Our field teams carry equipment on foot to places that vehicles cannot reach, and strained backs and knees are our main cause of lost days.
We want a powered lower limb exoskeleton, worn like a rucksack frame, that carries the load past the wearer's legs to the ground.

1. Payload: 40 kg, as two soft packs of up to 20 kg each and up to 120 mm thick, with carrying loops at the top.
2. Endurance: two hours of walking at about 4.5 km/h on one charge. It must also climb stairs.
3. It must carry the load on one leg at each step with the knee bent up to 50°, and rise with it from a squat with both knees at 90°.
4. Freedom to move: hip 90° forward, 15° back and 25° outward; knee from straight to 105°.
5. Fit: 820 to 900 mm from hip joint to ankle, and up to 420 mm across the hips. The wearer keeps his own boots.
6. Mass without payload: 28 kg.
7. Our charging approval covers a 48 V supply and a drive rated at 1,570 W.
8. Wearer and helper must each reach a stop control. When power is lost, no joint may drive itself or give way faster than 25° per second.
9. The battery must be changed without tools while the packs are on.
10. Nothing on the back may stand more than 780 mm above the hip joints, so that the wearer can look up.
11. The feet will work in mud and on wet ground.
12. Quantity: 40 a year. This is a premium product; low weight and safe failure matter more than price.

The maker is a general engineering firm with machining, sheet metal, welding and printing. Its suppliers do castings, mouldings, extrusions, finishing, electronics and sewn goods.

The designer's answer:

**What one leg has to hold**

1. **Load cases.** The payload weighs about 400 N, and the machine above the knees about 250 N, so one leg carries 650 N.
   - Knee: with equal 430 mm links the lever is 430 × sin(half the bend). At 50° one leg needs 650 × 0.182 = 118 N m. In a 90° squat each of two legs needs 325 × 0.304 = 99 N m.
   - Hip, tipping back: the payload acts 0.26 m behind the hip and the 18.6 kg trunk at about the same distance, together 150 N m upright. I estimate 116 N m at a walker's 10° lean.
   - Hip, sideways: the hip pivot stands 265 mm from the middle at the mid-width setting, so 650 × 0.265 = 172 N m. No wearer can hold that at the hip, so the frame must.

**Keeping the motors off the legs**

2. **Hydraulic joints.** A geared motor at each joint is the alternative. A 2.5 N m motor needs 47:1 for the knee's 118 N m. It weighs 0.83 kg before its gearbox, against about 0.6 kg for a complete cylinder. I therefore put one motor and pump on the back and drive four cylinders at 18 MPa, with relief at 21 MPa.

3. **Power unit.** The motor gives 2.5 N m at 6,000 rpm, which is 1,570 W. The 0.75 mL pump asks 0.75 × 18 / 2π = 2.15 N m before losses and delivers about 4.2 L/min. I estimate 1.4 L/min for level walking and 3.7 L/min on stairs. An accumulator covers strokes that coincide.

**Knees that push, hips that pull**

4. **Knee cylinder behind the thigh.** It pushes the knee straight with its full 20 mm bore: 314 mm² × 18 MPa = 5.65 kN. In front it would have to pull, and the 12 mm rod would leave only 3.6 kN.
   - The lever is 25 mm when straight, 41 at 60° and 33 at 90°, which gives 140, 230 and 188 N m.
   - As a pinned strut 282 mm long, the rod buckles at about 26 kN. Its relief load is 6.6 kN.
   - At working pressure the cylinder presses the two 15 mm knee bushes with up to 5.65 kN / (2 × 15 × 11) = 17 MPa. The sideways moment adds edge load on this short span, which must be tested.
   - At 120° the shank head lands on two pads on the thigh, so kneeling does not load the cylinder.

5. **Hip cylinder inside the arm.** Beside the 45 mm arm, its 34.6 mm head would make a package 80 mm wide where the hand swings. Inside, it pulls a rocker, a link and a crank on the hip knuckle.
   - The 25 mm bore pulls 378 mm² × 18 MPa = 6.8 kN. The effective lever is 18 mm with the thigh 20° back, 21 mm upright and 34 mm with the thigh 50° forward: about 122, 145 and 230 N m.
   - A 20 mm bore would pull 3.6 kN and give 76 N m upright, too little even for a leaning walker.
   - At a walking pull of 5.25 kN the link's bushes see 5,250 / (14 × 20) = 19 MPa.

6. **Barrels.** They are 7075 aluminium, with 2.5 mm walls at the knee and 3 mm at the hip. Relief pressure gives about 96 and 99 MPa of hoop stress.

**Carrying the sideways moment past the wearer's hip**

7. **A stop at the abduction joint.** The knuckle's tail lands on an M10 screw 20.5 mm below the pin, with 172 / 0.0205 = 8.4 kN. The screw is set to the wearer's gait. The ankle is a ball with a light drag and passes almost no moment to the foot, so the wearer still balances over it.

8. **A closed arm.** An open channel would twist, so a 4 mm cover closes the arm. Each seam passes about 6.5 kN of shear. Nine 5 mm dowels carry it, and eight screws only hold the cover on. Dowel holes and pivot bores are reamed through both pieces, so that every dowel bears.

9. **Clevis and thigh tube.** A 30 mm spigot lets the leg twist 20° each way. A walking moment of 185 N m gives 32M/πd³ = 70 MPa nominal, so its root has a 5 mm radius and is left bare.

**Fitting different wearers**

10. **Length.** Thigh and shank each slide 30 mm either way, so hip to ankle runs from about 801 to 921 mm. Slit clamps lock the tubes. The key grooves are blind, which keeps each tube a closed ring under its clamp.

11. **Width.** Each arm swings 16° about an M12 bolt between the waist plates. The hip pivots stand 440 to 618 mm apart. At the widest setting about 510 mm is clear between the cable loops.

**Feet that know where the load is**

12. **Two layers.** In each foot, six force sensors stand between sole plates and decks, three behind the toe hinge and three before it. Three supports make each layer stand without rocking. The decks are 6 mm thick because they carry the ankle's load forward when the heel lifts. The tread is open under the arch, so that mud falls through. Straps with ratchets hold the boot.

**Packs, battery and stops on one back**

13. **Packs at the sides.** They hang from the corners of a tubular hoop and are strapped to the case's sides. This leaves the back free for the battery hatch, main switch and one stop button. The second stop is on the right hip arm.
   - The fan that cools the motor would draw rain in through its grille. A folded hood covers it, and another the upper vents. At its open sides alone the fan's hood passes air through 2 × 19.5 × 59 = 2,300 mm², against about 1,640 in the grille. Two screws free it.

14. **Failing softly.** Without current the servo valves centre. Lowering valves hold the knees on 0.2 mm orifices, and release valves cut the hip rods off from supply and drain them through 0.15 mm orifices. Each knee cylinder also has a burst valve in its port.

15. **Hoses and leads.** Hoses of 4 mm bore loop over the hips. The sensor cable runs down inside the shank, with three loose turns for the telescope.

**Making 40 a year**

- Arms, knuckles, thighs, shank heads and manifold: milled 7075. At 40 to 80 pieces a year, tooling for castings or forgings would not pay, and the alloy's strength saves weight.
- Waist plates and foot plates: laser-cut and drilled.
- Pins, rods and glands: turned. The linkage pins are ground and the cylinder bores honed.
- Case and rain hoods: folded 5052 sheet, 1.5 mm for the front, floor and lid and 1 mm elsewhere.
- Hip boxes, strap sliders and caps: printed PA12, without moulds.
- Harness: cut foam and sewn webbing.
- Bought: motor, pump, valves, accumulator, reservoir, cooler, battery, drive, sensors, bushes, seals, hoses and buckles.

**Assembly and service**

1. Build and pressure-test the cylinders.
2. Lay each hip drive in its arm, close it with its own cover and pin it.
3. Close the waist plates over the arms; fit cooler and fans.
4. Fit the rails, the filled case and the hoop.
5. Build the legs and feet, slide them onto the spigots and drive in the cross pins.
6. Run hoses and leads, fill, bleed, and try every channel before anyone wears the machine.
7. Fit the harness.

For service, four thumb screws free the battery hatch and the pack draws straight out. An arm and its cover are replaced only as a pair.

**Check against the brief**

1. Payload 40 kg: to be tested. At the widest hip setting the sideways moment rises to 650 × 0.309 = 201 N m, so that setting must be proved. Each strap lets out 245 mm for a pack 120 mm thick, which takes 2 × 120 = 240, so it must be tried on full packs.
2. Two hours: missed once the hips have their longer lever, which takes more oil at each step. The pack holds 1,008 Wh and I estimate 500 W without it, so there is no real reserve and the pack must grow. Stairs: to be tested, with the 3.7 L/min reworked for that lever, as the pump gives 4.2.
3. One leg and squat: the knee's torque meets both; its bushes under the sideways moment are to be tested. The hip misses when the trunk is bolt upright: at working pressure it gives about 145 N m with the thigh upright and 122 with it 20° back, against 150. The supply falls to 15 MPa in walking, which leaves 378 mm² × 15 MPa = 5.67 kN, so the linkage must give a lever of at least 30 mm in both positions: 5.67 × 30 = 170 N m. Whether the arm has room for that linkage and its stroke must be checked. At a 10° lean the present one holds the 116 N m asked at 18 MPa, but at 15 MPa it gives only 102 with the thigh 20° back.
4. Motion: met joint by joint, with hip 100° forward, 20° back and 30° out, and knee 0 to 120°. With the hip right back and the knee fully bent together, the heel meets the cooler, so the controller must stop the knee short of it. It clears at the brief's 15° and 105°, where the ankle is 155 mm or more below the hip joints and the heel reaches 140 mm from it.
5. Fit: width met, about 510 mm for 420. Length not shown: the slides give 801 to 921 mm, but the boot stands 50 mm above the floor and the machine's ankle 120. A 900 mm leg fits only if its ankle is within 120 − 50 + 21 = 91 mm of the boot's underside; that must be measured, and the slides lengthened if it is more. Boots: to be tested; the binding leaves 104 mm at the ball of the foot, which is tight for a wide boot. The forefoot and its stirrup must be widened to the teams' widest boot, still to be measured.
6. Mass 28 kg: missed. The parts add up to about 32 kg. Leaving out even the 3.65 kg battery would not close the gap: will the buyer accept 32 kg, plus a stand, the larger pack and two hip valves?
7. Supply: met for the drive, 48 V and 1,570 W. The 14-cell pack is 50.4 V nominal and charges to 58.8 V, which the approval must also cover. Can the buyer confirm that?
8. Stops: met, two. No joint drives itself while the servo valves centre, which shuts off the supply. How far one stuck open could drive a knee or hip before the accumulator is dumped must be worked out. Rate of giving way: missed in a deep squat, and if a hose bursts. With both legs loaded I estimate 16° per second at the knee, bent 90°, and 11 at the hip. At 110° the knee's lever is only 22 mm and the load asks 114 N m, so it sinks at 16 × (114 / 99)^0.5 × (33 / 22)^1.5 = 32. Its lowering and burst valves need 0.15 mm orifices too: 32 × (0.15 / 0.2)² = 18. Past about 115°, or 94° on one leg, the load opens the knee's relief valve and nothing slows it before the pads; that still needs a cure. One hip alone carries twice the load. A 0.2 mm orifice would let it give way at about 28; its 0.15 mm one holds it to 28 × (0.15 / 0.2)² = 16, or 16 × (21 / 18)^1.5 = 20 with the thigh right back, where the lever is shortest. A burst hip hose is not throttled, and a burst valve that lets a stride pass would shut too late. Each hip cylinder needs a solenoid seat valve on its rod-side port, which shuts when current or oil pressure fails, with a 0.15 mm orifice of its own. The arm must make room for it, and how far the trunk drops before it shuts must be tested. So must the drop at the knees, whose burst valves shut at 6 L/min, over 400° per second at 60° of bend.
9. Battery change: met; four thumb screws free the hatch, which no strap crosses.
10. Height: met, 704 mm above the hip joints of the 780 allowed.
11. Mud at the feet: to be tested. The treads are drawn as plain 6 mm rubber and need lugs to grip. The vented case is not made for heavy rain. Hoods cover the fan's grille and the upper vents. The lower vents, where a load strap leaves no room for such a hood, still need a guard and the electronics sealing, proved in a spray test.
12. Quantity: suited to 40 a year without moulds. Price: not costed.

Taken off, the machine needs a stand under its two rest feet. A folding one must travel on the frame and hold it, loaded, without tipping.

**Hips not yet fit to carry**

The model that follows has none of the changes still to come. Its release waits for the hip linkage, the valves on the hip cylinders, the slower sinking of the knees, the larger pack, the rest of the rain protection, the stand, the wider forefoot, the lugged treads and the leg length, for the open tests, and for the buyer's answers on mass and charging.

design.py (build123d, millimetres) builds the pieces and their assembly, and ends with product, the parts list, where each made piece names the folder of its shop programs. Part 1 of 6:

FILE: design.py
"""Hydraulic load-carrying leg exoskeleton. x points backward, y to the wearer's right, z up."""

from collections import namedtuple
from math import acos, asin, atan2, cos, degrees, hypot, pi, radians, sin, tan

from build123d import *


# ---- Skeleton. Outlines are corners (u, v, corner radius); belts are circles (u, v, radius) that a taut line runs round.
THIGH, SHANK, ANKLE_Z = 430, 430, 120
HIP_BACK, KNEE_BACK, SHANK_FRONT = 10, 25, 30  # hip and knee lie behind the thigh's tube, the shank's tube before the knee
THIGH_TILT, SHANK_TILT, SPLAY, TOE_OUT = 52, 23, 8, {-1: 11, 1: 1}
ARM_LENGTH, PIVOT_Y = 322, 220
PIVOT_X = ARM_LENGTH * cos(radians(SPLAY))
HIP_Z = (ANKLE_Z + THIGH * cos(radians(THIGH_TILT)) + (KNEE_BACK - HIP_BACK) * sin(radians(THIGH_TILT))
         + SHANK * cos(radians(SHANK_TILT)) + SHANK_FRONT * sin(radians(SHANK_TILT)))
TELESCOPE, ABDUCT_OUT, ABDUCT_IN, TWIST, TOE_BEND = 30, 30, 5, 20, 25  # a stop screw sets the adduction to the wearer's gait, anywhere from 0 to 15
HIP_RANGE, KNEE_RANGE = (-70, 50), (-69, 51)  # from the pose: 20 back to 100 forward; straight to 120
PITCH = {2.5: 0.45, 3: 0.5, 4: 0.7, 5: 0.8, 6: 1, 8: 1.25, 10: 1.5, 12: 1.75}
CLEAR = {3: 3.4, 4: 4.5, 5: 5.5, 6: 6.6, 8: 9, 12: 12.5}
PORT, PORT_DEPTH, PORT_STUD, PORT_FACE = 10, 8.5, 8, 15  # oil ports, ISO 9974-1 M10 x 1: the ring in each stud's shoulder seals on a flat face of this diameter
WORKING, RELIEF = 18, 21  # MPa
SEAL_GAP, SEAL_RUBBER = 0.03, "rubber NBR 90 Shore A"  # the O-rings have no back-up rings: the widest gap behind them, on the radius, and their grade
HOSE_BORE, HOSE_D, FITTING_H, ELBOW_H, ELBOW_REACH, BURST_H = 4, 8, 24, 9, 16, 14

# ---- Cylinders, about the rear pin; the rod leaves along -z. Each piston lands on gland and head a degree past the ends of its joint's range
Sizes = namedtuple("Sizes", "bore barrel head_w nose_w thread seat pipe_x mouth bore_end rod_length")
KNEE = Sizes(bore=20, barrel=25, head_w=28, nose_w=30, thread=24, seat=22, pipe_x=-18.5, mouth=-132, bore_end=-19.6, rod_length=106.8)
HIP = Sizes(bore=25, barrel=31, head_w=34.6, nose_w=34.6, thread=30, seat=28, pipe_x=-21.5, mouth=-118, bore_end=-12.3, rod_length=98.7)
ROD, ROD_FLATS, ROD_GRIP, HEAD_TOP, HEAD_END, NOSE_LENGTH, BACK_WALL = 12, 11, 6, 18, -26, 32, 5.5
PIPE_D, PIPE_SEAT, PIPE_TOP, PIPE_TIP, PIPE_SEALS, PIPE_PLUG, PORT_A_X = 8, 7, 9.4, 8, (1, 5), 8, 9  # the lower seal lies so far inside the nose
MOUTH_THREAD, MOUTH_RELIEF, GLAND_SEAL, FEED, BORE_START = 8.5, 10.5, 14, 19, 25.5  # from the mouth
GLAND_LENGTH, GLAND_HEAD, WIPER_GROOVE, ROD_GROOVE, ROD_BUSH_Z = 24, 4, (-3, -0.5), (3.5, 7.5), 11
PISTON_LENGTH, PISTON_BOSS, BOSS_D, BOSS_FLATS = 14, 4, 14, 12
CELL_D, CELL_LENGTH, TAB_T, JAM_NUT, ROD_END_H = 24, 18, 2, 5, 43
EYE_REACH = {KNEE: TAB_T + CELL_LENGTH + JAM_NUT + ROD_END_H, HIP: CELL_LENGTH + ROD_END_H}  # from the rod's end to the eye
GAUGE_AT, GAUGE_D, TIE_Z = (-12.5, 9.5), 6, (-97, -34)  # stroke sensor of the knees, and the tie round it on the right and the left
JUNCTION, JUNCTION_PLUGS = (8, 22, 14), (-7, 0, 7)  # where the knee's three sensors plug into the loom
PIN, LINK_PIN, LINK_PIN_BORE, AXLE, PIN_THREAD = 10, 14, 9, 15, 7
BUSH_WALL = 1  # wrapped bushes, ISO 3547: the bend under a flange asks a chamfer of this size
PRESS, RUNNING = 0.02, 0.02  # seats of dowels are finished so much under size; so are the pins that run in bushes (f7)

# ---- Hip arm, about the hip axis; +y is the wearer's side of the left arm
ARM_HALF, ARM_IN, ARM_TOP, ARM_LOW, ARM_STEP, ARM_END = 22.5, 18.5, 72, -20, 50, 358
ROCKER_AT, HIP_CYLINDER_AT, CRANK, ROCKER, LINK = (42, -11), (271, 24), (-35, -17), 66, 59
EYE_ANGLE = 32  # the rod's pin stands so far behind the link's on the rocker, where it pulls squarely in the pose drawn
ROCKER_EYE = (ROCKER * cos(radians(EYE_ANGLE)), -ROCKER * sin(radians(EYE_ANGLE)))
ARM_FRONT = [(12, ARM_TOP), (17, 40, 30), (-31, 6, 19), (-16, -22, 19), (14, -20, 20), (30, -28, 14), (56, -28, 14), (74, ARM_LOW, 20)]
ARM_SIDE = [*ARM_FRONT, (ARM_END, ARM_LOW, 4), (ARM_END, ARM_STEP, 4), (290, ARM_STEP, 5), (290, ARM_TOP, 6)]
COVER_SIDE = [*ARM_FRONT, (317, ARM_LOW, 3), (317, ARM_STEP - 0.5, 3), (290, ARM_STEP - 0.5, 5), (290, ARM_TOP, 6)]
ARM_RELIEF = [(124, -6, 8), (221, -6, 8), (221, 58, 8), (124, 58, 8)]
# On one leg 170 N m twist the arm, and each seam of its cover passes 6.5 kN: the dowels take that, and the screws only hold the cover on
# Arm and cover are a matched pair: their dowel holes and pin bores are reamed through both with the cover screwed on
FLOOR_BOSSES, ROOF_BOSSES, BOSS_HALF, SEAM_Z, ROOM_END = (104, 170, 236), (104, 158, 212, 266), 9, (-14.5, 66.5), 307  # each has a dowel and a screw
COVER_BOSSES = [*[(x, SEAM_Z[0]) for x in (*FLOOR_BOSSES, ROOM_END - 4)], *[(x, SEAM_Z[1]) for x in ROOF_BOSSES]]
COVER_DOWELS, COVER_SCREWS = ([(x + dx, z) for x, z in COVER_BOSSES] for dx in (-4, 4.5))
COVER_DOWEL, CLIP_AT = 5, (311, 43)
BULKHEAD_X, BULKHEAD_T, BULKHEAD_TOP, BULKHEAD_R, ROD_WAY = FLOOR_BOSSES[0], 2.5, 23, 18, 13  # keeps the front of the box square; the rod passes over it
COVER_DOWELS.append((BULKHEAD_X, -6.5))
ARM_ROOM = [(-50, -50), (72, -50), (72, -17), *[(x + s * BOSS_HALF, *p) for x in FLOOR_BOSSES for s in (-1, 1) for p in [(-17, 5.2), (-10, 1.5)][::-s]], (286, -17, 6), (294, -10, 4), (ROOM_END, -10, 6),
            (ROOM_END, 47, 6), (286, 47, 6), (286, 69, 5.2), *[(x + s * BOSS_HALF, *p) for x in ROOF_BOSSES[::-1] for s in (1, -1) for p in [(69, 5.2), (62, 1.5)][::s]], (-50, 69)]
HIP_STOP_AT = (119, 14)  # the wearer's own stop button, under his right hand
HIP_STOP_SCREWS = [(HIP_STOP_AT[0], HIP_STOP_AT[1] + dz) for dz in (-10, 10)]
BOX_SCREWS, SWING_PIN, BOARD_PITCH, ARM_BOARD_Z = [(230, 52), (230, 5)], 28, 40, 11
READER, RING_D, RING_T, COVER_LEAD, CLIP_T, CLIP_REACH = (12, 7, 5), (25, 31), 0.7, (222, -2), 2, 10
TRACK_R = sum(RING_D) / 4  # each reader faces its ring's track from a window beside the axle
ROCKER_T, ROCKER_IN, ROCKER_HUB, LINK_HALF, LINK_WEB, EYE_R, EAR_GAP = 6, 11.3, 16, 10, 4, 13, 20.4
ROCKER_HALF = ROCKER_IN + ROCKER_T
ROCKER_BELT = [(0, 0, 11.5), (*ROCKER_EYE, 11), (ROCKER, 0, EYE_R), (40, 17, -18)]
LINK_BELT = [(0, 0, EYE_R), (34, -19.5, -16.3), (LINK, 0, EYE_R), (31, -20, 35.5)]  # its hollow edge stays below the line of the pins
LINK_POCKET = ((20, 6.5), (40, 7), 10.5)
BOX_X, BOX_OUT, BOX_IN, BOX_TOP, BOX_WALL, BOX_VENT = (212, 391), -34, 26, 78, 2, (230, 41)
BOX_PEG, BOX_PEG_D = (342, 10), 8  # takes a knock on the box's rear end into the arm
BOX_SIDE = [(BOX_X[0], -33), (274, -33, 10), (286, -27, 10), (BOX_X[1], -27, 18), (BOX_X[1], BOX_TOP, 6), (BOX_X[0], BOX_TOP)]

# ---- Hip knuckle, clevis and thigh; z runs up the thigh's tube from the level of the hip axis
HUB_R, HUB_HALF, NECK_HALF, TONGUE_T, ABDUCT_Z, ABDUCT_PIN = 17, 17.4, 14, 28, -52, 16
EAR_SAW, EAR_SAW_PATH = 80, [(0, 61), (-44, 35.5), (-60, -9)]  # the slot between the ears runs on over the hub, where the link lies when the leg is back
HORN, TAIL, SILL, POCKET = 26.5, 24, 13, (-12, 17.5)  # from the abduction pin: the knuckle's horn meets the top of the clevis's outer wall
STOP_DOWN, STOP_TIP = 20.5, 8  # and its tail meets the stop screw in that wall
NECK_FILLET, NECK_FILLET_Z, TAIL_FILLET = 9, -39, 12  # under the crank and at the tail's root, which every step bends
CLEVIS_HALF, CLEVIS_END, TWIST_Z, TWIST_PIN = 22.5, -88, -156.5, 6
SPIGOT, SPIGOT_FILLET, SPIGOT_STEP, SPIGOT_TIP, SPIGOT_END, UPPER_BUSH_Z, THRUST_T = 30, 5, -141, 25, -164, -109, 1.5  # the spigot's step stands on the lower bush's flange
TUBE_D, TUBE_TOP, TUBE_END, TUBE_SEAT, TUBE_BORE, THIGH_KEY_Z, DOG = 38, -89.5, -265, 28, 32, -202, 4
THIGH_GROOVE, SHANK_GROOVE, DOG_GAP = 1.5, 1, 0.1  # the telescopes' key grooves are blind, so that each tube stays a closed ring under its clamp; the dog stands clear of the floor
THIGH_D, THIGH_TOP, THIGH_END, THIGH_BORE_END, THIGH_ROOM_END, LUG_HALF, LUG_IN, NOSE_HALF, NOSE_R = 45, -162, -391, -300, -362, 22.5, 15.2, 11.9, 16
KNEE_CYLINDER_AT = (65, -182)
NOSE_BACK, LUG_FLOOR, THIGH_TIE = 26.5, 26.5, (7, -395)
SHOULDER_HALF, KNEE_STOP, EYE_WAY = 16, 8, (29, 16)  # the length of the two pads that stop the knee; floor and width of the way between them
NOSE_SIDE = [(-30, -470), (60, -470), (60, -399), (20, -399, 2), (16, THIGH_END, 4.5), (-30, THIGH_END)]
THIGH_BELT = [(-THIGH_D / 2, THIGH_TOP, 0), (6 - THIGH_D / 2, -383, 6), (KNEE_BACK - 3, -THIGH - 1, NOSE_R), (KNEE_BACK, -THIGH, NOSE_R), (NOSE_BACK + 8, -405, -8)]
THIGH_BACK = [(THIGH_D / 2 + 10, -368, -10), (THIGH_D / 2 + 12, -238, -12), (KNEE_CYLINDER_AT[0], KNEE_CYLINDER_AT[1] - 1, 11.5), (30, THIGH_TOP - 10, 10)]
THIGH_FLUTE = [(23.3, -350), (40, -420), (40, -240), (32.2, -240), (23.3, -278)]  # bevels on the rear corners
THIGH_EAR = [(-15, THIGH_TOP), (-35, THIGH_TOP, 5), (-35, -185, 5), (-24.5, -185, 4), (-20, -200), (-15, -200)]
THIGH_CLAMP, THIGH_SLIT, THIGH_EYE, SLIT, CLAMP_HALF = [(-28.5, -168), (-28.5, -179)], -187, (-6, -383), 2, 9

# ---- Shank, about the knee axis
HEAD_HALF, CHEEK_IN, LEVER, SHANK_HEAD_END, SOCKET_HALF = 18, 13, (19, -36), -156, 16.5
SHANK_BELT = [(-44.5, 9, 2), (-SHANK_FRONT - SOCKET_HALF, SHANK_HEAD_END, 0), (-SHANK_FRONT + SOCKET_HALF, SHANK_HEAD_END, 0), (1.5, -70, -15),
              (*LEVER, 12), (26, -13, -8), (0, 0, 19)]
SHANK_WINDOW = [(-18, -22, 4.5), (-18, -50, 4.5), (2, -44, 4.5), (2, -24, 4.5)]
SHANK_FLOOR, SHANK_ROOM_END, SHANK_KEY_Z, SHANK_SLIT, SHANK_CLAMP = -42.7, -56, -117, -133, [(-8.5, -140), (-8.5, -150)]
KEY_PAD = -10.5
SHANK_EAR = [(-16, -98), (-13.5, -98), (-13.5, -104, 8), (KEY_PAD, -111, 4), (KEY_PAD, -135, 4.5), (-3, -135, 2.5), (-3, SHANK_HEAD_END, 4), (-16, SHANK_HEAD_END)]
SHIN_D, SHIN_WALL, SHIN_TOP, SHIN_END, LEAD_Z, LEAD_HOLE = 25, 2, -81, -402, -368, 8
BALL_D, SEAT_D, SEAT_GAP, CAP_D, CAP_THREAD, CAP_TOP, LOCK_RING, STUD_NECK, COLLAR_LENGTH = 22, 28, 0.5, 40, 35, 6.5, 4, 9, 40

# ---- Left foot, on the floor under the ankle; +y is the wearer's side
TREAD_T, SOLE_T, SENSOR_H, DECK_T, SANDAL_T, BED_T = 6, 6, 18, 6, 10, 4  # the decks carry the ankle's load to the toe when the heel lifts
SOLE_Z, SENSOR_Z = TREAD_T, TREAD_T + SOLE_T
DECK_Z = SENSOR_Z + SENSOR_H
SANDAL_Z = DECK_Z + DECK_T
BED_Z = SANDAL_Z + SANDAL_T
TOE_X, FORE_SIDES, HEEL_SIDES = -185, (22, 126), (33, 123)
FOOT_FRONT = [(-112, FORE_SIDES[1], 60), (-218, FORE_SIDES[1], 45), (-248, 72, 40), (-226, FORE_SIDES[0], 40), (-112, FORE_SIDES[0], 60)]
FOOT_HEEL = [(70, HEEL_SIDES[0], 44), (70, HEEL_SIDES[1], 44), (-86, HEEL_SIDES[1], 60)]
FOOT = [*FOOT_FRONT, (-86, HEEL_SIDES[0], 60), *FOOT_HEEL]
SOLE = [*FOOT_FRONT, (-64, -22, 12), (30, -22, 8), (36, HEEL_SIDES[0], 8), (70, HEEL_SIDES[0] + 8, 25), *FOOT_HEEL[1:]]
SOLE_WINDOWS = [[(-100, 75, 15), (-66, 45, 20), (2, 45, 10), (2, 105, 20), (-100, 105, 15)], [(-172, 60, 7), (-156, 60, 7), (-156, 100, 7), (-172, 100, 7)]]  # solid from the ankle to the front sensors
TREAD_WINDOWS = [[(-116, 45, 8), (2, 45, 8), (2, 110, 8), (-116, 110, 8)]]
DECK_WINDOWS = [[(-105, 62, 8), (-10, 62, 8), (-10, 94, 8), (-105, 94, 8)]]
HEEL_SENSORS, TOE_SENSORS = [(25, 78), (-138, 44), (-138, 104)], [(-203, 39), (-229, 73), (-203, 106)]  # each plate stands on three, so that none takes a moment
DECK_GAP, HINGE_Z, HINGE_Y, HINGE_W, HINGE_LENGTH, HINGE_R, HINGE_SCREWS, TOE_PIN = 22, 22, (62.2, 82.8), 20, 31, 5.5, (17, 26.5), 6
TOE_PIN_GRIP = HINGE_Y[1] - HINGE_Y[0] + HINGE_W + 0.2
BRACKET_X, BRACKET_HALF, BASE_T, BRACKET_TOP, BRACKET_SCREWS, PLUG_X = (-56, 26), 19, 12, 67, (-48.5, 18), -30
BRACKET_PLAN = [(BRACKET_X[0], -BRACKET_HALF, 5), (BRACKET_X[1], -BRACKET_HALF, 5), (BRACKET_X[1], BRACKET_HALF, 5), (BRACKET_X[0], BRACKET_HALF, 5)]
BRACKET_ROOM = [(x, y, 4.5) for end, boss, s in ((23, 12, 1), (-53, -42, -1)) for x, y in ((end, -16 * s), (end, -6 * s), (boss, -6 * s), (boss, 6 * s), (end, 6 * s), (end, 16 * s))]
NODE_BOARD, NODE_X, NODE_BUS, SPACER = (48, 28), -15, (17, 10.6), 5
LEAD_WAY, LEAD_HOLES = 14, [(3, 3.5), (-3, 3.5), (3, 8.5), (-3, 8.5)]  # the sensors' leads enter the board's pocket through a rubber seal
TAB_LEATHER, STRAP_T, TOE_STRAP_AT, INSTEP_AT, INSTEP_LEAN = 3, 2, (-150, 58), (-50, 56), 45
BELTING_T, POST_D, EYE_END, BINDING_W = 4, 8, 17, 25  # the instep lifts the machine's heel with 500 N a side: 16 MPa where its straps bear on their posts
TOE_STIRRUP_X = (-152, -120)
TOE_TAB = [(-178, SANDAL_Z, 2), (TOE_STIRRUP_X[1], SANDAL_Z), (-138, 69, 8), (-166, 69, 8)]
STIRRUP_X = (-76, -30)
HEEL_TAB = [(STIRRUP_X[0], SANDAL_Z), (STIRRUP_X[1], SANDAL_Z), (10, 70, 6), (10, 104, 3), (-10, 104, 5), (-14, 80, 12), (-40, 70, 20), (-68, 72, 8)]

# ---- Trunk, from the level of the hip axes
PLATE_T, RAIL_X, RAIL_Y, RAIL_W, RAIL_TOP, WEB_T, WEB_HALF, REAR_WEB_X = 5, (159, 173), 95, 40, 620, 10, 120, 328
WAIST_HALF = [(RAIL_X[1], 124, 6), (215, 124, 20), (296, 186, 14), (296, 243, 23), (358, 243, 23), (358, 202, 12), (340, 175, 14)]
WAIST_WINDOWS = [[(x, s * y, r) for x, y, r in ((190, 6, 10), (322, 6, 8), (322, 50, 8), (294, 50, 8), (294, 70, 8), (318, 70, 8), (318, 112, 8), (293, 124, 8), (293, 160, 14), (190, 82, 20))]
                 for s in (-1, 1)]
WEB_SCREWS, WEB_RAIL_Z, CASE_RAIL_Z, PLATE_RAIL_Z, SLIDER_Z, BAR_Z = (-110, 0, 110), (-5, 35), (175, 508), (130, 487), 532, 95
POST_AT, SHELF_Y, SHELF_SCREWS, COOLER_SCREWS, SHELF_TOP = (312, 135), 60, (302, 318), (345, 435), 82
FAN, FAN_T, FAN_HOLE_PITCH, GUARD_T, FAN_X, FAN_PITCH, COOLER_T = 120, 25, 105, 3, 390, 122, 28
COOLER_HALF, COOLER_PORT, COOLER_SEAM = 188, (302, 170), 341
REST_D, REST_H, REST_FLATS, REST_GRIP, REST_RECESS, REST_RECESS_DEPTH = 46, 22, 41, 10, (20, 35), 17
CASE_X, CASE_HALF, CASE_Z, CASE_KNEE, CASE_BROW, SHELL_T, PANEL_T, FLANGE = (185, 350), 190, (148, 665), 537, 222, 1.5, 1, 20
CASE_PATH = [(CASE_X[1] - PANEL_T, CASE_Z[0] + SHELL_T / 2), (CASE_X[0] + SHELL_T / 2, CASE_Z[0] + SHELL_T / 2, 1.5 * SHELL_T), (CASE_X[0] + SHELL_T / 2, CASE_KNEE, 1.5 * SHELL_T),
             (CASE_BROW, CASE_Z[1] - SHELL_T / 2, 1.5 * SHELL_T), (CASE_X[1] - PANEL_T, CASE_Z[1] - SHELL_T / 2)]
SEAM_Y, FRONT_SCREWS, BACK_SCREWS, EDGE_SCREWS = 177, (212, 319, 373, 480, 521), (170, 290, 470, 640), (235, 325)
MOUNT_X, MOUNT_Z, MOUNT_W, MOUNT_FLANGE, MOUNT_ROOF, MOUNT_HALF, MOUNT_WALL = (200, 290), (425, 477), 84, 6, 8, 30, 3.5  # motor and pump
MOTOR_D, MOTOR_LENGTH, PILOT, SHAFT_D, SHAFT_LENGTH, COUPLING_Z, COUPLING_D, COUPLING_LENGTH, COUPLING_SCREW = 63, 74, 32, 10, 26, 10, 30, 35, 6
MOTOR_BASE, STATOR_D = 12, 53
CASE_FAN, CASE_FAN_AT, CASE_FAN_PITCH = 60, (-120, 420), 50  # blows outside air onto the motor
CASE_FAN_SCREWS = [(CASE_FAN_AT[0] + s * CASE_FAN_PITCH / 2, CASE_FAN_AT[1] + s * CASE_FAN_PITCH / 2) for s in (-1, 1)]
MOTOR_AT = (245, PANEL_T - CASE_HALF + MOUNT_W / 2)
MOUNT_SCREWS = [(x, z) for x in (207, 283) for z in (444, 470)]
CONTACTOR_SCREWS, CONVERTER_SCREWS, CORNER_SCREW = [(x, z) for x in (218, 234) for z in (572, 590)], [(330, 460), (330, 535)], (330, 640)
CORNER_RIVETS = [(-10, 12), (10, 12)]
SPARE_SCREWS, SIDE_HOLES = [(231, 653), (246, 653), (241, 643), *[(x, z) for x in (327, 339) for z in (160, 173)]], [(273, 601), (222, 518)]  # fixing points for kit, on the left side
STOP_AT, SWITCH_AT, CHARGE_AT = (0, 634), (60, 634), (110, 634)  # on the back, above the hatch
BATTERY_Y, BATTERY_Z, BATTERY_DEPTH, DOCK_T, DOCK_WALL = (22, 134), (246, 490), 78, 8, 2.5
BATTERY_SCREWS, TANK_SCREWS, TANK_Y = [(y, z) for y in (36, 120) for z in (270, 466)], (300, 400), -45
HATCH, HATCH_SCREWS = (0, 156, 234, 502), [(y, z) for y in (9, 147) for z in (270, 466)]
Hood = namedtuple("Hood", "y top width height")
HOODS = {"Fan hood": Hood(CASE_FAN_AT[0], 466, 64, 76), "Vent hood": Hood(-91, 662.5, 114, 44.5)}  # keep rain out of the fan's grille and the upper vents
HOOD_REACH, HOOD_SCREW = 20, (12, 5.5)  # the screws' distance from a hood's side and top
HOOD_SCREWS = [(h.y + s * (h.width / 2 - HOOD_SCREW[0]), h.top - HOOD_SCREW[1]) for h in HOODS.values() for s in (-1, 1)]
CONTROLLER, CONTROLLER_AT, CONTROLLER_HOLES = (140, 90), (60, 560), [(u, v) for u in (-65, 65) for v in (-40, 40)]
OUTPUTS = ("contactor", "dump valve", "safety valves", "left swing valve", "right swing valve", "fans")
SOCKETS = {"24 V in": (52, 30), "left leg": (50, -34), "right leg": (-58, -34), "servo drive": (50, -22), "oil pressure": (-28, -34), "stop button": (-30, 37),
           **{name: (-60, 31 - 9.5 * k) for k, name in enumerate(OUTPUTS)}, **{f"valve {k + 1}": (14 * k - 13, -34) for k in range(4)}}  # on the controller
CABLE_WAY = ((208, 262), (104, 150), 12)  # in the case's floor
DRIVE_SCREWS, FUSE_SCREWS = [(y, z) for y in (-100, -30) for z in (505, 605)], [(-58, 440), (-12, 440)]
MANIFOLD, MANIFOLD_X, MANIFOLD_REBATE, MANIFOLD_SCREWS = (42, 220, 57), 310, 13, [(x, s * y) for x, y in ((7, 103), (36.5, 36)) for s in (-1, 1)]  # its x points forward
HIP_VALVE_Y, KNEE_VALVE_Y, VALVE_Z, PORT_CIRCLE, VALVE_SCREWS = 20, 60, 33, 12.2, [(u, v) for u in (-11.9, 11.9) for v in (-13.1, 13.1)]  # ISO 10372 size 01
VALVE_Y = (-KNEE_VALVE_Y, -HIP_VALVE_Y, HIP_VALVE_Y, KNEE_VALVE_Y)
GALLERY_X, PRESSURE_Z, RETURN_Z, TOP_PORTS, RELEASE_Y = 9, 42, 24, (-72, 0, 72), 30
WORK_X, LOAD_Z, KNEE_CARTRIDGES = 24, 15, {"Lowering valve": 52, "Swing valve": 74, "Relief valve": 94}
HIP_PORTS = [(WORK_X, HIP_VALVE_Y - PORT_CIRCLE / 2), (GALLERY_X, RELEASE_Y)]  # piston side and rod side
CHAMBER, NOSE_SEAL, RELEASE_THREAD, RELEASE_SEAT, RELEASE_STEP, RELEASE_SEAL, COIL_H = 21, 25, 12, 9, 38, 41, 35  # a cartridge valve's depths, from the face that it sits on
HOOP_D, HOOP_WALL, HOOP_Y, HOOP_LEAN, HOOP_LENGTH, HOOP_BEND, BAR = 12, 2, 198, 6.5, 590, 24, 12
BAR_X = CASE_X[0] + BAR / 2
HOOP_TOP = (BAR_X + HOOP_LENGTH * sin(radians(HOOP_LEAN)), BAR_Z + HOOP_LENGTH * cos(radians(HOOP_LEAN)))
CAP_Y, CAP_SCREW, HANDLE_Y, HANDLE_SCREWS = 98, 14, 158, (278, 338)
FLAP_Y, FLAP_SCREWS, EYE_Y, EYE_DOWN = 152, (14, 58), 22, 22  # measured down the case's slope
FLAP_T, FLAP_SEAMS, FLAP_SEAM_ENDS, STITCH = 5, (-21, -4, 4, 21), (8, 126), 0.3
BOTTLE_AT, BOTTLE_D, BOTTLE_Z, BOTTLE_CLAMPS, BOTTLE_SCREW_Y = (157, 186), 46, (211, 464), (278, 409), 148
BOTTLE_SCREWS = [(BOTTLE_SCREW_Y, z + dz) for z in BOTTLE_CLAMPS for dz in (-12, 12)]

# ---- Harness. Paths are the middle of the cloth: (u, v, radius)
BACK_T, PAD_T, WING_T, SHOULDER_T, LUMBAR_T = 1.2, 20, 10, 8, 25
BACK_X = RAIL_X[0] - BACK_T
BACK_PLATE = [(-125, -48, 10), (125, -48, 10), (125, 315, 10), (104, 345, 10), (104, 496, 8), (-104, 496, 8), (-104, 345, 10), (-125, 315, 10)]
BACK_PAD = [(-106, 144, 10), (106, 144, 10), (106, 495, 45), (-106, 495, 45)]
LUMBAR = [(-112, -20, 25), (112, -20, 25), (118, 112, 20), (60, 138, 120), (-60, 138, 120), (-118, 112, 20)]
LUMBAR_PANEL = [(-98, 10, 12), (98, 10, 12), (102, 100, 10), (58, 120, 8), (42, 104, 8), (-42, 104, 8), (-58, 120, 8), (-102, 100, 10)]
WING = [(BACK_X - STRAP_T / 2, -1), (BACK_X - STRAP_T / 2, -188, 67), (-10, -188, 60), (-43, -160)]
WING_EDGES = [(-48, 82), (-48, 82), (-48, 56), (-46, 36)]
WING_RIVETS = [(60, -25), (60, 60)]
BEND_R, PLY, BAR_PITCH, NIP, SEAM = 3, 2.2, 9, 14, 34  # webbing bends round a buckle's bar and returns one ply up: under the bar that nips it, or to be sewn down
BELT_X, BELT_Z, BELT_W, LADDER_Y, BUCKLE_REACH, BELT_TAIL, TAIL_LEAN = -52, -10, 38, 128, 25, 195, 12  # the belt lies level, as it does when it is worn
SHOULDER = [(149, 544), (149, 514, 8), (98, 478, 55), (70, 373, 155), (70, 243, 65), (BACK_X - PAD_T - 1, 162, 8),
            (BACK_X - PAD_T - 1, 142, 4), (BACK_X - 1, 142, 3), (BACK_X - 1, 120)]
SHOULDER_Y, SHOULDER_LOCK, LOCK_Y, CHEST_Z, CHEST_REACH = (95, 95, 92, 62, 62, 82, 92, 95, 95), 76, 74, 280, 18
BITE_AT = (72, -21, 190)
LOAD_STRAPS = {"upper": (50, 410, 360), "lower": (38, 255, 204)}  # width, height at the front and at the back
LOAD_ANCHOR, LOAD_LOCKS, LOAD_REAR, LOAD_FOLD = -137, {"upper": -42, "lower": 132}, CASE_X[1] + STRAP_T / 2, -136
SIDE_ANCHOR, SIDE_LOCK, SIDE_FOLDS, TAB_REACH, TAB_END = 202, 306, (233, 281), 22, 11  # the upper strap stops short of the hatch, and the right side has one of its own
TAB_Z = [LOAD_STRAPS["upper"][2] + s * LOAD_STRAPS["upper"][0] / 4 for s in (-1, 1)]
BACK_TAB_SCREWS, SIDE_TAB_SCREWS, SIDE_STRAP_SCREWS = ([(u, z) for z in TAB_Z] for u in (LOAD_LOCKS["upper"] + BAR_PITCH / 2 + TAB_REACH, SIDE_LOCK + BAR_PITCH / 2 + TAB_REACH, SIDE_ANCHOR))
ANCHOR_SCREWS = [(LOAD_ANCHOR, front + s * width / 4) for width, front, _ in LOAD_STRAPS.values() for s in (-1, 1)]


# ---- Features that the pieces are built from
ADD, CUT, KEEP = Mode.ADD, Mode.SUBTRACT, Mode.INTERSECT
X, Y, Z = Vector(1, 0, 0), Vector(0, 1, 0), Vector(0, 0, 1)
ACROSS = {"x": Plane.YZ, "y": Plane.XZ, "z": Plane.XY}


def belt(circles, grow=0):
    """The face inside a taut line that runs anticlockwise round circles (u, v, radius); a negative radius is a hollow."""
    circles = [(Vector(u, v), r + grow) for u, v, r in circles]
    runs = []
    for (a, ra), (b, rb) in zip(circles, circles[1:] + circles[:1]):
        heading = atan2((b - a).Y, (b - a).X) - asin((rb - ra) / (b - a).length)
        left = Vector(-sin(heading), cos(heading))
        runs.append((a - left * ra, b - left * rb, heading))
    edges = []
    for (centre, r), (_, start, before), (end, onward, after) in zip(circles, runs[-1:] + runs, runs):
        if (end - start).length > 1e-6:
            middle = before + ((after - before) % (2 * pi) if r > 0 else -((before - after) % (2 * pi))) / 2
            edges.append(Edge.make_three_point_arc(start, centre - Vector(-sin(middle), cos(middle)) * r, end))
        if (onward - end).length > 1e-6:
            edges.append(Edge.make_line(end, onward))
    return Face(Wire(edges))


def corner(before, point, after):
    """The circle (u, v, radius) that rounds a corner; its radius is negative in a right turn."""
    at, r = Vector(*point[:2]), point[2] if len(point) > 2 else 0
    a, b = (Vector(*before[:2]) - at).normalized(), (Vector(*after[:2]) - at).normalized()
    centre = at + (a + b) * (r / a.cross(b).length) if r else at
    return centre.X, centre.Y, r if b.cross(a).Z > 0 else -r


def outline(corners, grow=0):
    """The face inside corners (u, v) or (u, v, radius)."""
    if sum(a[0] * b[1] - a[1] * b[0] for a, b in zip(corners, corners[1:] + corners[:1])) < 0:
        corners = corners[::-1]
    return belt([corner(corners[k - 1], p, corners[(k + 1) % len(corners)]) for k, p in enumerate(corners)], grow)


def rect(u0, u1, v0, v1, r=0):
    return outline([(u0, v0, r), (u1, v0, r), (u1, v1, r), (u0, v1, r)])


def disc(d, u=0, v=0):
    return Face(Wire.make_circle(d / 2, Plane((u, v, 0))))


def slot(a, b, width):
    return belt([(*a, width / 2), (*b, width / 2)])


def hexagon(flats):
    return outline([(flats / 2 / cos(pi / 6) * sin(k * pi / 3), flats / 2 / cos(pi / 6) * cos(k * pi / 3)) for k in range(6)])


def prism(sketch, axis, start, end, mode=ADD):
    """Extrudes a sketch along x (it lies in y, z), y (in x, z) or z (in x, y)."""
    way = {"x": X, "y": Y, "z": Z}[axis]
    extrude(Pos(way * start) * (ACROSS[axis] * sketch), amount=end - start, dir=way, mode=mode)


def turned(profile, mode=ADD, at=Location()):
    """Revolves a half section (radius, z, corner radius) about z."""
    revolve(at * (Plane.XZ * outline(profile)), Axis.Z.located(at), mode=mode)


def sleeve(bore, outside, start, end, edge=0):
    """Half section of a ring or pin with chamfered ends."""
    r, ends = outside / 2, [(bore / 2, end), (bore / 2, start)]
    return [(r - edge, start), (r, start + edge), (r, end - edge), (r - edge, end), *ends] if edge else [(r, start), (r, end), *ends]


def hole(at, way, d, depth, pitch=0, fit=False, sink=0, end="point"):
    """A hole from its mouth: drilled, tapped with a pitch, or reamed or bored to a fit. sink: its 90 degree countersink; end: point, flat, through, or mouth for the countersink alone."""
    r, core = d / 2, (d - pitch) / 2
    side = [(sink / 2, 0), (r, sink / 2 - r)] if sink else [(r, 0)]
    side += [(r, depth)] if end != "mouth" else []
    if end == "point":
        side += [(core, depth), (core, depth + 3 * pitch)] if pitch else []
        side.append((0, depth + 3 * pitch + core * tan(radians(20))))
    else:
        side.append((0, depth))
    turned([(0, 0), *side], CUT, Plane(at, z_dir=way).location)


def tapped(at, way, d, depth, end="point"):
    hole(at, way, d, depth, pitch=PITCH[d], end=end)


def through(at, way, d, depth, **more):
    hole(at, way, d, depth, end="through", **more)


def countersink(at, way, d, sink):
    """The chamfer at the far mouth of a through hole."""
    hole(at, way, d, (sink - d) / 2, sink=sink, end="mouth")


def bush_seat(at, way, shaft, length):
    """H7, for a flanged bush from each side, ISO 3547. Both mouths are chamfered."""
    d = shaft + 2 * BUSH_WALL
    through(at, way, d, length, fit=True, sink=d + 2 * BUSH_WALL)
    countersink(Vector(at) + way * length, -way, d, d + 2 * BUSH_WALL)


def lead_in(at, way, d, mouth, slope):
    """The cone that leads a seal into a bore d, from its mouth; slope is its angle to the axis."""
    length = (mouth - d) / 2 / tan(radians(slope))
    turned([(0, 0), (mouth / 2, 0), (d / 2, length), (0, length)], CUT, Plane(at, z_dir=way).location)


def band(path, thickness, edges):
    """Sheet or webbing bent along a path (x, y, radius of its middle). edges: its width along z, or (low, high) at each point of the path."""
    edges = edges if isinstance(edges, list) else [(-edges / 2, edges / 2)] * len(path)
    start, parts = Vector(*path[0][:2]), []
    for k in range(1, len(path)):
        end = Vector(*path[k][:2])
        way = (end - start).normalized()
        left, (low, high), bent = Z.cross(way), edges[k], k < len(path) - 1 and len(path[k]) > 2
        if bent:
            u, v, r = corner(*path[k - 1:k + 2])
            turn = way.get_angle(Vector(*path[k + 1][:2]) - end) * (1 if r > 0 else -1)
            end, hinge = Vector(u, v) - left * r, Axis((u, v, 0), Z if r > 0 else -Z)
            section = [end + left * (s * thickness / 2) + Z * z for s, z in ((-1, low), (1, low), (1, high), (-1, high))]
            parts.append(Solid.revolve(Face(Wire.make_polygon(section)), abs(turn), hinge))
        flat = [start + Z * edges[k - 1][0], end + Z * low, end + Z * high, start + Z * edges[k - 1][1]]
        if (end - start).length > 1e-6:
            parts.append(Solid.extrude(Face(Wire.make_polygon([p - left * (thickness / 2) for p in flat])), left * thickness))
        start = Vector(u, v) + (end - Vector(u, v)).rotate(Axis.Z, turn) if bent else end
    return parts[0].fuse(*parts[1:]).clean() if parts[1:] else parts[0]


# ---- Cylinders
def cylinder_bore(c):
    """Thread, relief, the gland's seat and the bore. The cross holes open into the seat, where the piston's seal passes clear of them."""
    r, z = c.thread / 2, c.mouth
    return [(0, z), (r, z), (r, z + MOUTH_THREAD), (r + 0.3, z + MOUTH_THREAD), (r + 0.3, z + MOUTH_RELIEF), (r - 0.541, z + MOUTH_RELIEF), (c.seat / 2, z + MOUTH_RELIEF + 1.5),
            (c.seat / 2, z + BORE_START - 3.5), (c.bore / 2, z + BORE_START), (c.bore / 2, c.bore_end), (0, c.bore_end)]


def cylinder_body(c):
    front, back, nose_top, feed = c.pipe_x - PORT_FACE / 2, c.seat / 2 + BACK_WALL, c.mouth + NOSE_LENGTH, c.mouth + FEED
    pointed = lambda r: outline([(x, s * y, edge) for s in (-1, 1) for x, y, edge in [(front, 8, 3), (front + 17, c.head_w / 2, 6), (back, c.head_w / 2, r)][::-s]])
    with BuildPart() as body:
        prism(rect(front, back, -c.head_w / 2, c.head_w / 2, 4) if c is KNEE else pointed(10), "z", HEAD_END, HEAD_TOP)
        prism(disc(c.barrel), "z", nose_top, HEAD_END)
        prism(rect(front + 1, back, -c.nose_w / 2, c.nose_w / 2, 6) if c is KNEE else pointed(12), "z", c.mouth, nose_top)
        turned(cylinder_bore(c), CUT)
        bush_seat((0, c.head_w / 2, 0), -Y, PIN, c.head_w)
        for x in (PORT_A_X, c.pipe_x):
            hole((x, 0, HEAD_TOP), -Z, PORT, PORT_DEPTH, pitch=1)
        hole((PORT_A_X, 0, HEAD_TOP), -Z, 3, HEAD_TOP - c.bore_end + 1)  # piston side, past the pin
        through((c.pipe_x, 0, HEAD_TOP), -Z, PIPE_D, HEAD_TOP - HEAD_END, fit=True)
        lead_in((c.pipe_x, 0, HEAD_TOP - PORT_DEPTH - 3), -Z, PIPE_D, 8.9, 30)
        through((c.pipe_x, 0, c.mouth), Z, PIPE_SEAT, NOSE_LENGTH, fit=True)
        lead_in((c.pipe_x, 0, nose_top), -Z, PIPE_SEAT, 7.6, 14)
        through((c.pipe_x, 0, c.mouth), Z, 8, PIPE_PLUG + 2, pitch=1)  # DIN 906 M8 x 1
        if c is KNEE:
            through((*GAUGE_AT, c.mouth), Z, 3.5, NOSE_LENGTH)
        through((back, 0, feed), -X, 3, back - c.pipe_x - 3)  # rod side, drilled across the gland's seat through the bleed screw's hole
        tapped((back, 0, feed), -X, 5, BACK_WALL + 0.4, "through")
    return body.part


def make_cylinder_body():
    return cylinder_body(KNEE)


def make_hip_cylinder_body():
    return cylinder_body(HIP)


def groove(z, lip, root):
    """The groove of an O-ring of 1 mm cord."""
    return [(lip, z - 0.75), (root, z - 0.75), (root, z + 0.75), (lip, z + 0.75)]


def transfer_pipe(c):
    """Leads oil from the head to the rod side, with an O-ring at each end. The pressure seats its shoulder on the nose."""
    r, tip, seat = PIPE_D / 2 - SEAL_GAP, PIPE_SEAT / 2 - SEAL_GAP, c.mouth + NOSE_LENGTH  # drawn 5/16 inch tube
    end = seat - PIPE_TIP
    with BuildPart() as pipe:
        turned([(1.5, end), (tip - 0.4, end), (tip, end + 0.4), *groove(seat - PIPE_SEALS[1], tip, 2.7), (tip, seat), (r, seat), *groove(PIPE_SEALS[0], r, 3.2), (r, PIPE_TOP), (1.5, PIPE_TOP)])
    return pipe.part


def make_transfer_pipe():
    return transfer_pipe(KNEE)


def make_hip_transfer_pipe():
    return transfer_pipe(HIP)


def gland(c):
    """Stands on the cylinder's mouth. Outside, the groove of an O-ring of 1.5 cord; inside, the wiper's open housing, the rod seal, and the seat of the rod's bush, which runs in oil."""
    r, land, root, bore = c.thread / 2, c.seat / 2 - 0.02, c.seat / 2 - 1.25, ROD / 2 + 0.08
    with BuildPart() as part:
        turned([(6.75, -GLAND_HEAD), (r + 1, -GLAND_HEAD), (r + 1.5, 0.5 - GLAND_HEAD), (r + 1.5, 0), (r - 0.8, 0), (r - 0.8, 2), (r, 2), (r, MOUTH_THREAD), (land, MOUTH_THREAD + 1),
                (land, GLAND_SEAL - 1), (root, GLAND_SEAL - 1), (root, GLAND_SEAL + 1), (land, GLAND_SEAL + 1), (land, FEED - 2.5), (land - 0.5, FEED - 2), (8.5, FEED - 2), (8.5, GLAND_LENGTH),
                (7.3, GLAND_LENGTH), (7, GLAND_LENGTH - 0.8), (7, ROD_BUSH_Z), (bore, ROD_BUSH_Z), (bore, ROD_GROOVE[1]), (8.5, ROD_GROOVE[1]), (8.5, ROD_GROOVE[0]), (bore, ROD_GROOVE[0]), (bore, WIPER_GROOVE[1]), (8, WIPER_GROOVE[1]), (8, WIPER_GROOVE[0]), (6.75, WIPER_GROOVE[0])])
        flats(c.thread, -GLAND_HEAD, -0.5)
    return part.part


def flats(across, low, high):
    """Two spanner flats on a turned piece."""
    for s in (-1, 1):
        slit(rect(-across, across, s * across / 2, s * across), "z", (low + high) / 2, high - low)


def make_gland():
    return gland(KNEE)


def make_hip_gland():
    return gland(HIP)


def piston(c):
    """Stands on the rod's shoulder; grooves for the guide band and the seal. Its boss takes the spanner, and is the stop on the cylinder's head."""
    r, top = c.bore / 2, PISTON_LENGTH + PISTON_BOSS
    land = r - 0.1
    with BuildPart() as part:
        turned([(4, 0), (land - 0.5, 0), (land, 0.5), (land, 2), (r - 1.5, 2), (r - 1.5, 6), (land, 6), (land, 8.5), (r - 2.5, 8.5), (r - 2.5, 11.5), (land, 11.5), (land, PISTON_LENGTH - 0.5),
                (land - 0.5, PISTON_LENGTH), (BOSS_D / 2, PISTON_LENGTH), (BOSS_D / 2, top), (4, top)])
        flats(BOSS_FLATS, PISTON_LENGTH + 0.2, top)
    return part.part


def make_knee_piston():
    return piston(KNEE)


def make_hip_piston():
    return piston(HIP)


def piston_rod(c):
    """Its flats stay outside the wiper."""
    top = c.rod_length
    with BuildPart() as rod:
        turned([(0, 0), (5.4, 0), (ROD / 2, 1.6), (ROD / 2, top), (3.1, top), (3.1, top + 2.5), (4, top + 2.5), (4, top + 15), (3, top + 16), (0, top + 16)])
        tapped((0, 0, 0), Z, 8, 13)
        flats(ROD_FLATS, 0, ROD_GRIP)
    return rod.part


def make_piston_rod():
    return piston_rod(KNEE)


def make_hip_piston_rod():
    return piston_rod(HIP)


def make_sensor_tab():
    with BuildPart() as tab:
        prism(belt([(0, 0, 8), (*GAUGE_AT, 4)]), "z", 0, TAB_T)
        prism(disc(8.4), "z", 0, TAB_T, CUT)
        prism(disc(3.2, *GAUGE_AT), "z", 0, TAB_T, CUT)
    return tab.part


# ---- Pins and spacers, from the inner face of the joint along z
def headed_pin(d, head, length):
    with BuildPart() as pin:
        turned([(0, -1.5), (head / 2 - 0.5, -1.5), (head / 2, -1), (head / 2, 0), (d / 2 - 0.01, 0), (d / 2 - 0.01, length - 0.6), (d / 2 - 0.5, length - 0.1), (0, length - 0.1)])
        hole((0, 0, length - 0.1), -Z, 5, 12 if d > PIN else PIN_THREAD, pitch=PITCH[5], sink=6.6 if d > PIN else 0)  # in the thin pins it ends short of the loaded span
    return pin.part


def ring(bore, outside, length, edge=0):
    with BuildPart() as piece:
        turned(sleeve(bore, outside, 0, length, edge))
    return piece.part


def make_hip_axle():
    return headed_pin(AXLE, 20, 2 * ARM_HALF)


def make_knee_axle():
    return headed_pin(AXLE, 20, 2 * HEAD_HALF)


def make_long_pin():
    return headed_pin(PIN, 12, 2 * ARM_HALF)


def make_short_pin():
    return headed_pin(PIN, 12, 2 * HEAD_HALF)


def make_abduction_pin():
    return headed_pin(ABDUCT_PIN, 20, 2 * CLEVIS_HALF)


def make_axle_cap():
    with BuildPart() as cap:
        turned([(3.1, 0), (10, 0), (10, 1.7), (9.2, 2.5), (5.6, 2.5)])  # seat for ISO 10642 M5
    return cap.part


def make_link_pin():
    return ring(LINK_PIN_BORE, LINK_PIN - RUNNING, 2 * ROCKER_HALF, 0.6)


def make_eye_pin():
    return ring(0, PIN - RUNNING, 2 * ROCKER_HALF, 0.6)


# ---- Hip
def arm_bores(y, depth):
    for (x, z), d in (((0, 0), AXLE), (ROCKER_AT, PIN), (HIP_CYLINDER_AT, PIN)):
        through((x, y, z), -Y, d, depth, fit=True, sink=d + 0.6)


def reader_window(x):
    return rect(x - READER[1] / 2, x + READER[1] / 2, -READER[0] / 2, READER[0] / 2, 2.1)

def hip_arm(holes):
    with BuildPart() as arm:
        prism(outline(ARM_SIDE), "y", -ARM_HALF, ARM_IN)
        prism(outline([(-ARM_HALF, -40), (30, -40), (30, ARM_TOP), (-ARM_HALF, ARM_TOP, 6)]), "x", -40, ARM_END, KEEP)
        prism(outline(ARM_ROOM), "y", -ARM_IN, ARM_IN, CUT)
        bulkhead = [(BULKHEAD_X + s * x, *p) for s in (-1, 1) for x, *p in [(BOSS_HALF, -11.5), (BULKHEAD_T / 2, 0, 8), (BULKHEAD_T / 2, BULKHEAD_TOP + BULKHEAD_R)][::-s]]
        prism(outline(bulkhead), "y", -ARM_IN, ARM_IN)
        prism(rect(-ROD_WAY, 2 * ARM_HALF, BULKHEAD_TOP, BULKHEAD_TOP + 2 * BULKHEAD_R + 2, BULKHEAD_R), "x", BULKHEAD_X - BULKHEAD_T, BULKHEAD_X + BULKHEAD_T, CUT)
        prism(rect(BULKHEAD_X - BOSS_HALF, BULKHEAD_X + BOSS_HALF, *SEAM_Z), "y", -ARM_IN, -ROD_WAY)
        prism(outline(ARM_RELIEF), "y", -ARM_HALF + 2.2, -ARM_IN, CUT)
        prism(rect(333, ARM_END - 6, -14, 35, 6), "y", -ARM_IN, ARM_IN, CUT)
        prism(rect(ROOM_END - 6, 345, -6, 35, 6), "y", 10.5, ARM_IN, CUT)
        arm_bores(-ARM_IN, ARM_HALF - ARM_IN)
        for x, z in [*COVER_SCREWS, CLIP_AT]:
            tapped((x, ARM_IN, z), -Y, 4, 8)
        for x, z in COVER_DOWELS:
            hole((x, ARM_IN, z), -Y, COVER_DOWEL - PRESS, 9, fit=True, sink=COVER_DOWEL + 0.6)
        for x, z in holes:
            through((x, -ARM_IN, z), -Y, CLEAR[4], ARM_HALF - ARM_IN)
        for x, z in BOX_SCREWS:
            tapped((x, -ARM_IN, z), -Y, 4, ARM_HALF - ARM_IN, "through")
        through((BOX_PEG[0], -ARM_IN, BOX_PEG[1]), -Y, BOX_PEG_D, ARM_HALF - ARM_IN)
        through((ARM_LENGTH, 0, ARM_STEP), -Z, CLEAR[12], ARM_STEP - ARM_LOW, sink=13.5)
        hole((ARM_LENGTH + SWING_PIN, 0, ARM_STEP), -Z, 6 - PRESS, 11, fit=True)
        for z in (ARM_BOARD_Z - BOARD_PITCH / 2, ARM_BOARD_Z + BOARD_PITCH / 2):
            tapped((ARM_END, 0, z), -X, 3, 6, "through")
    return arm.part


def make_left_hip_arm():
    return hip_arm([])


def make_left_arm_cover():
    with BuildPart() as cover:
        prism(outline(COVER_SIDE), "y", ARM_IN, ARM_HALF)
        prism(rect(287, ROOM_END, -8, 39, 5), "y", ARM_IN, ARM_HALF, CUT)  # the hose elbows
        prism(reader_window(TRACK_R), "y", ARM_IN, ARM_HALF, CUT)
        through((COVER_LEAD[0], ARM_HALF, COVER_LEAD[1]), -Y, 6, ARM_HALF - ARM_IN)
        arm_bores(ARM_HALF, ARM_HALF - ARM_IN)
        for x, z in [*COVER_SCREWS, CLIP_AT]:
            through((x, ARM_HALF, z), -Y, CLEAR[4], ARM_HALF - ARM_IN)
        for x, z in COVER_DOWELS:
            through((x, ARM_HALF, z), -Y, COVER_DOWEL + 0.03, ARM_HALF - ARM_IN, fit=True)
    return cover.part


def make_left_hip_box():
    with BuildPart() as box:
        prism(outline(BOX_SIDE), "y", BOX_OUT, BOX_IN)
        fillet([e for e in box.faces().sort_by(Axis.Y)[0].edges() if e.center().X > BOX_X[0] + 1], 4)
        prism(outline([(BOX_X[0] - 1, -33 + BOX_WALL), (274, -33 + BOX_WALL, 8), (286, -27 + BOX_WALL, 12), (BOX_X[1] - BOX_WALL, -27 + BOX_WALL, 15.5),
                       (BOX_X[1] - BOX_WALL, BOX_TOP - BOX_WALL, 4), (BOX_X[0] - 1, BOX_TOP - BOX_WALL)]), "y", BOX_OUT + BOX_WALL, BOX_IN, CUT)
        prism(rect(284, 370, -28, 60, 8), "z", -40, 0, CUT)  # round the lower waist plate
        for x, z in BOX_SCREWS:
            prism(disc(12, x, z), "y", BOX_OUT + 1, -ARM_HALF)
            through((x, BOX_OUT, z), Y, CLEAR[4], -ARM_HALF - BOX_OUT)
        through((BOX_VENT[0], BOX_OUT, BOX_VENT[1]), Y, 2.5, BOX_WALL)
        prism(rect(340, 344, -10, 42), "y", BOX_OUT + 1, -ARM_HALF)  # rib that bears on the arm
        prism(disc(BOX_PEG_D - 0.3, *BOX_PEG), "y", BOX_OUT + 1, -ARM_IN)
    return box.part


def other_hand(piece):
    with BuildPart() as twin:
        add(mirror(piece, Plane.XZ, mode=Mode.PRIVATE))
    return twin.part


def make_right_hip_arm():
    return other_hand(hip_arm(HIP_STOP_SCREWS))


def make_right_arm_cover():
    return other_hand(make_left_arm_cover())


def make_right_hip_box():
    return other_hand(make_left_hip_box())


def make_rocker_plate():
    with BuildPart() as plate:
        prism(belt(ROCKER_BELT), "z", 0, ROCKER_T)
        for at, d in (((0, 0), ROCKER_HUB), ((ROCKER, 0), LINK_PIN), (ROCKER_EYE, PIN)):
            through((*at, ROCKER_T), -Z, d - RUNNING - PRESS, ROCKER_T, fit=True, sink=d + 0.6)
    return plate.part


def make_rocker_hub():
    """Holds the rocker's two bushes in line; a plate is pressed onto each end, up to the shoulder"""
    seat, r = PIN / 2 + BUSH_WALL, (ROCKER_HUB - RUNNING) / 2
    end = [(r + 1, ROCKER_IN), (r, ROCKER_IN), (r, ROCKER_HALF - 0.3), (r - 0.3, ROCKER_HALF), (seat + BUSH_WALL, ROCKER_HALF), (seat, ROCKER_HALF - BUSH_WALL)]
    with BuildPart() as hub:
        turned([*end, *[(u, -z) for u, z in end[::-1]]])
    return hub.part


def make_hip_link():
    """A walking stride pulls it with 5.25 kN: 19 MPa on each bush, 95 MPa on the hollow edge and 120 in the eyes, whose bores are not anodised."""
    with BuildPart() as link:
        prism(belt(LINK_BELT), "y", -LINK_HALF, LINK_HALF)
        for s in (-1, 1):
            prism(slot(*LINK_POCKET), "y", s * LINK_WEB / 2, s * LINK_HALF, CUT)
        for x in (0, LINK):
            through((x, LINK_HALF, 0), -Y, LINK_PIN + 2 * BUSH_WALL, 2 * LINK_HALF, fit=True, sink=LINK_PIN + 3)
    return link.part


def tongue_outline():
    """The left knuckle from the front, about the abduction pin. Horn and tail lie flat on the clevis and its stop screw at the ends of the range."""
    out, into = radians(ABDUCT_OUT), radians(ABDUCT_IN)
    sill, wall = SILL - 0.03, STOP_TIP - 0.03
    horn = lambda y: (-y, (y * sin(out) - sill) / cos(out))
    root = (wall * cos(out) - sill * sin(into)) / cos(out + into)
    return [(20, 90), (-20, 90), (-20, 30), (-NECK_HALF, 30), (-NECK_HALF, 16, 6), (-HORN, 9, 4), horn(HORN), (*horn(root), TAIL_FILLET),
            ((TAIL * sin(into) - wall) / cos(into), -TAIL), (3, -TAIL, 3), (NECK_HALF, -4, 10), (NECK_HALF, 30), (20, 30)]


def make_left_hip_knuckle():
    front, back, z = -HIP_BACK - TONGUE_T / 2, -HIP_BACK + TONGUE_T / 2, ABDUCT_Z
    crank = [(0, 0, HUB_R), (-29, 6, -10), (*CRANK, EYE_R)]
    side = belt([*crank, (front - NECK_FILLET, NECK_FILLET_Z, -NECK_FILLET), (front, z - 9, 0), (front + 6.5, z - TAIL, 0), (back - 6.5, z - TAIL, 0), (back, z - 9, 0), (back + 14, -33, -14)])
    with BuildPart() as knuckle:
        prism(side, "y", -NECK_HALF, NECK_HALF)
        prism(side & rect(front - NECK_FILLET, back, z - 9, z + 19), "y", -HORN, -NECK_HALF)
        prism(Pos(0, z) * outline(tongue_outline()), "x", -60, 30, KEEP)
        prism(belt(crank), "y", -HUB_HALF, HUB_HALF)
        for a, b in zip(EAR_SAW_PATH, EAR_SAW_PATH[1:]):
            slit(slot(a, b, EAR_SAW), "y", 0, EAR_GAP)
        bush_seat((0, HUB_HALF, 0), -Y, AXLE, 2 * HUB_HALF)
        through((CRANK[0], HUB_HALF, CRANK[1]), -Y, LINK_PIN - RUNNING - PRESS, 2 * HUB_HALF, fit=True, sink=LINK_PIN + 0.6)
        bush_seat((front, 0, z), X, ABDUCT_PIN, TONGUE_T)
    return knuckle.part


def make_right_hip_knuckle():
    return other_hand(make_left_hip_knuckle())


TWIST_SLOT = SPIGOT_TIP / 2 * sin(radians(TWIST) + asin(TWIST_PIN / SPIGOT_TIP)) + 0.05
SPIGOT_BORE, SPIGOT_BORE_END = 16, -102
SPIGOT_SECTION = [(0, SPIGOT_BORE_END), (SPIGOT_BORE / 2, SPIGOT_BORE_END), (SPIGOT_BORE / 2, SPIGOT_END), (SPIGOT_TIP / 2 - 1, SPIGOT_END), (SPIGOT_TIP / 2 - 0.02, SPIGOT_END + 1.5),
                  (SPIGOT_TIP / 2 - 0.02, SPIGOT_STEP, 0.8), (SPIGOT / 2 - 0.3, SPIGOT_STEP), (SPIGOT / 2 - 0.02, SPIGOT_STEP + 1), (SPIGOT / 2 - 0.02, CLEVIS_END, SPIGOT_FILLET)]
CLEVIS_TOP = ABDUCT_Z + 15
JAW = TONGUE_T / 2 + 1.1  # each cheek clears a bush's flange


def make_hip_clevis():
    """Its outer side is -y; it is turned round for the right leg. Walking bends the spigot with 185 N m: 125 MPa in its fillet, which is left bare."""
    h, r = CLEVIS_HALF, TWIST_PIN / 2 + 0.1
    with BuildPart() as clevis:
        prism(rect(-h, h, -h, h, 6), "z", CLEVIS_END, CLEVIS_TOP)
        prism(outline([(-h, CLEVIS_END), (h, CLEVIS_END), (h, -56, 15), (10, CLEVIS_TOP, 10), (-10, CLEVIS_TOP, 10), (-h, -56, 15)]), "x", -h, h, KEEP)
        prism(rect(-JAW, JAW, -2 * h, POCKET[1], 4.2), "z", ABDUCT_Z - SILL, CLEVIS_TOP, CUT)
        prism(rect(-JAW, JAW, *POCKET, 4.2), "z", ABDUCT_Z - TAIL - 1.5, CLEVIS_TOP, CUT)
        turned([*SPIGOT_SECTION, (h - 2, CLEVIS_END), (h - 2, CLEVIS_END + 2), (0, CLEVIS_END + 2)])
        prism(slot((r - TWIST_SLOT, TWIST_Z), (TWIST_SLOT - r, TWIST_Z), 2 * r), "x", -h, h, CUT)  # the tube's cross pin holds the leg and limits its twist
        through((h, 0, ABDUCT_Z), -X, ABDUCT_PIN, 2 * h, fit=True, sink=ABDUCT_PIN + 0.6)
        tapped((0, -h, ABDUCT_Z - STOP_DOWN), Y, 10, h + POCKET[0], "through")
    return clevis.part


# ---- Thigh
TUBE_R, TUBE_STEP, THRUST_Z = TUBE_D / 2 - 0.03, SPIGOT_END - 1, SPIGOT_STEP - THRUST_T
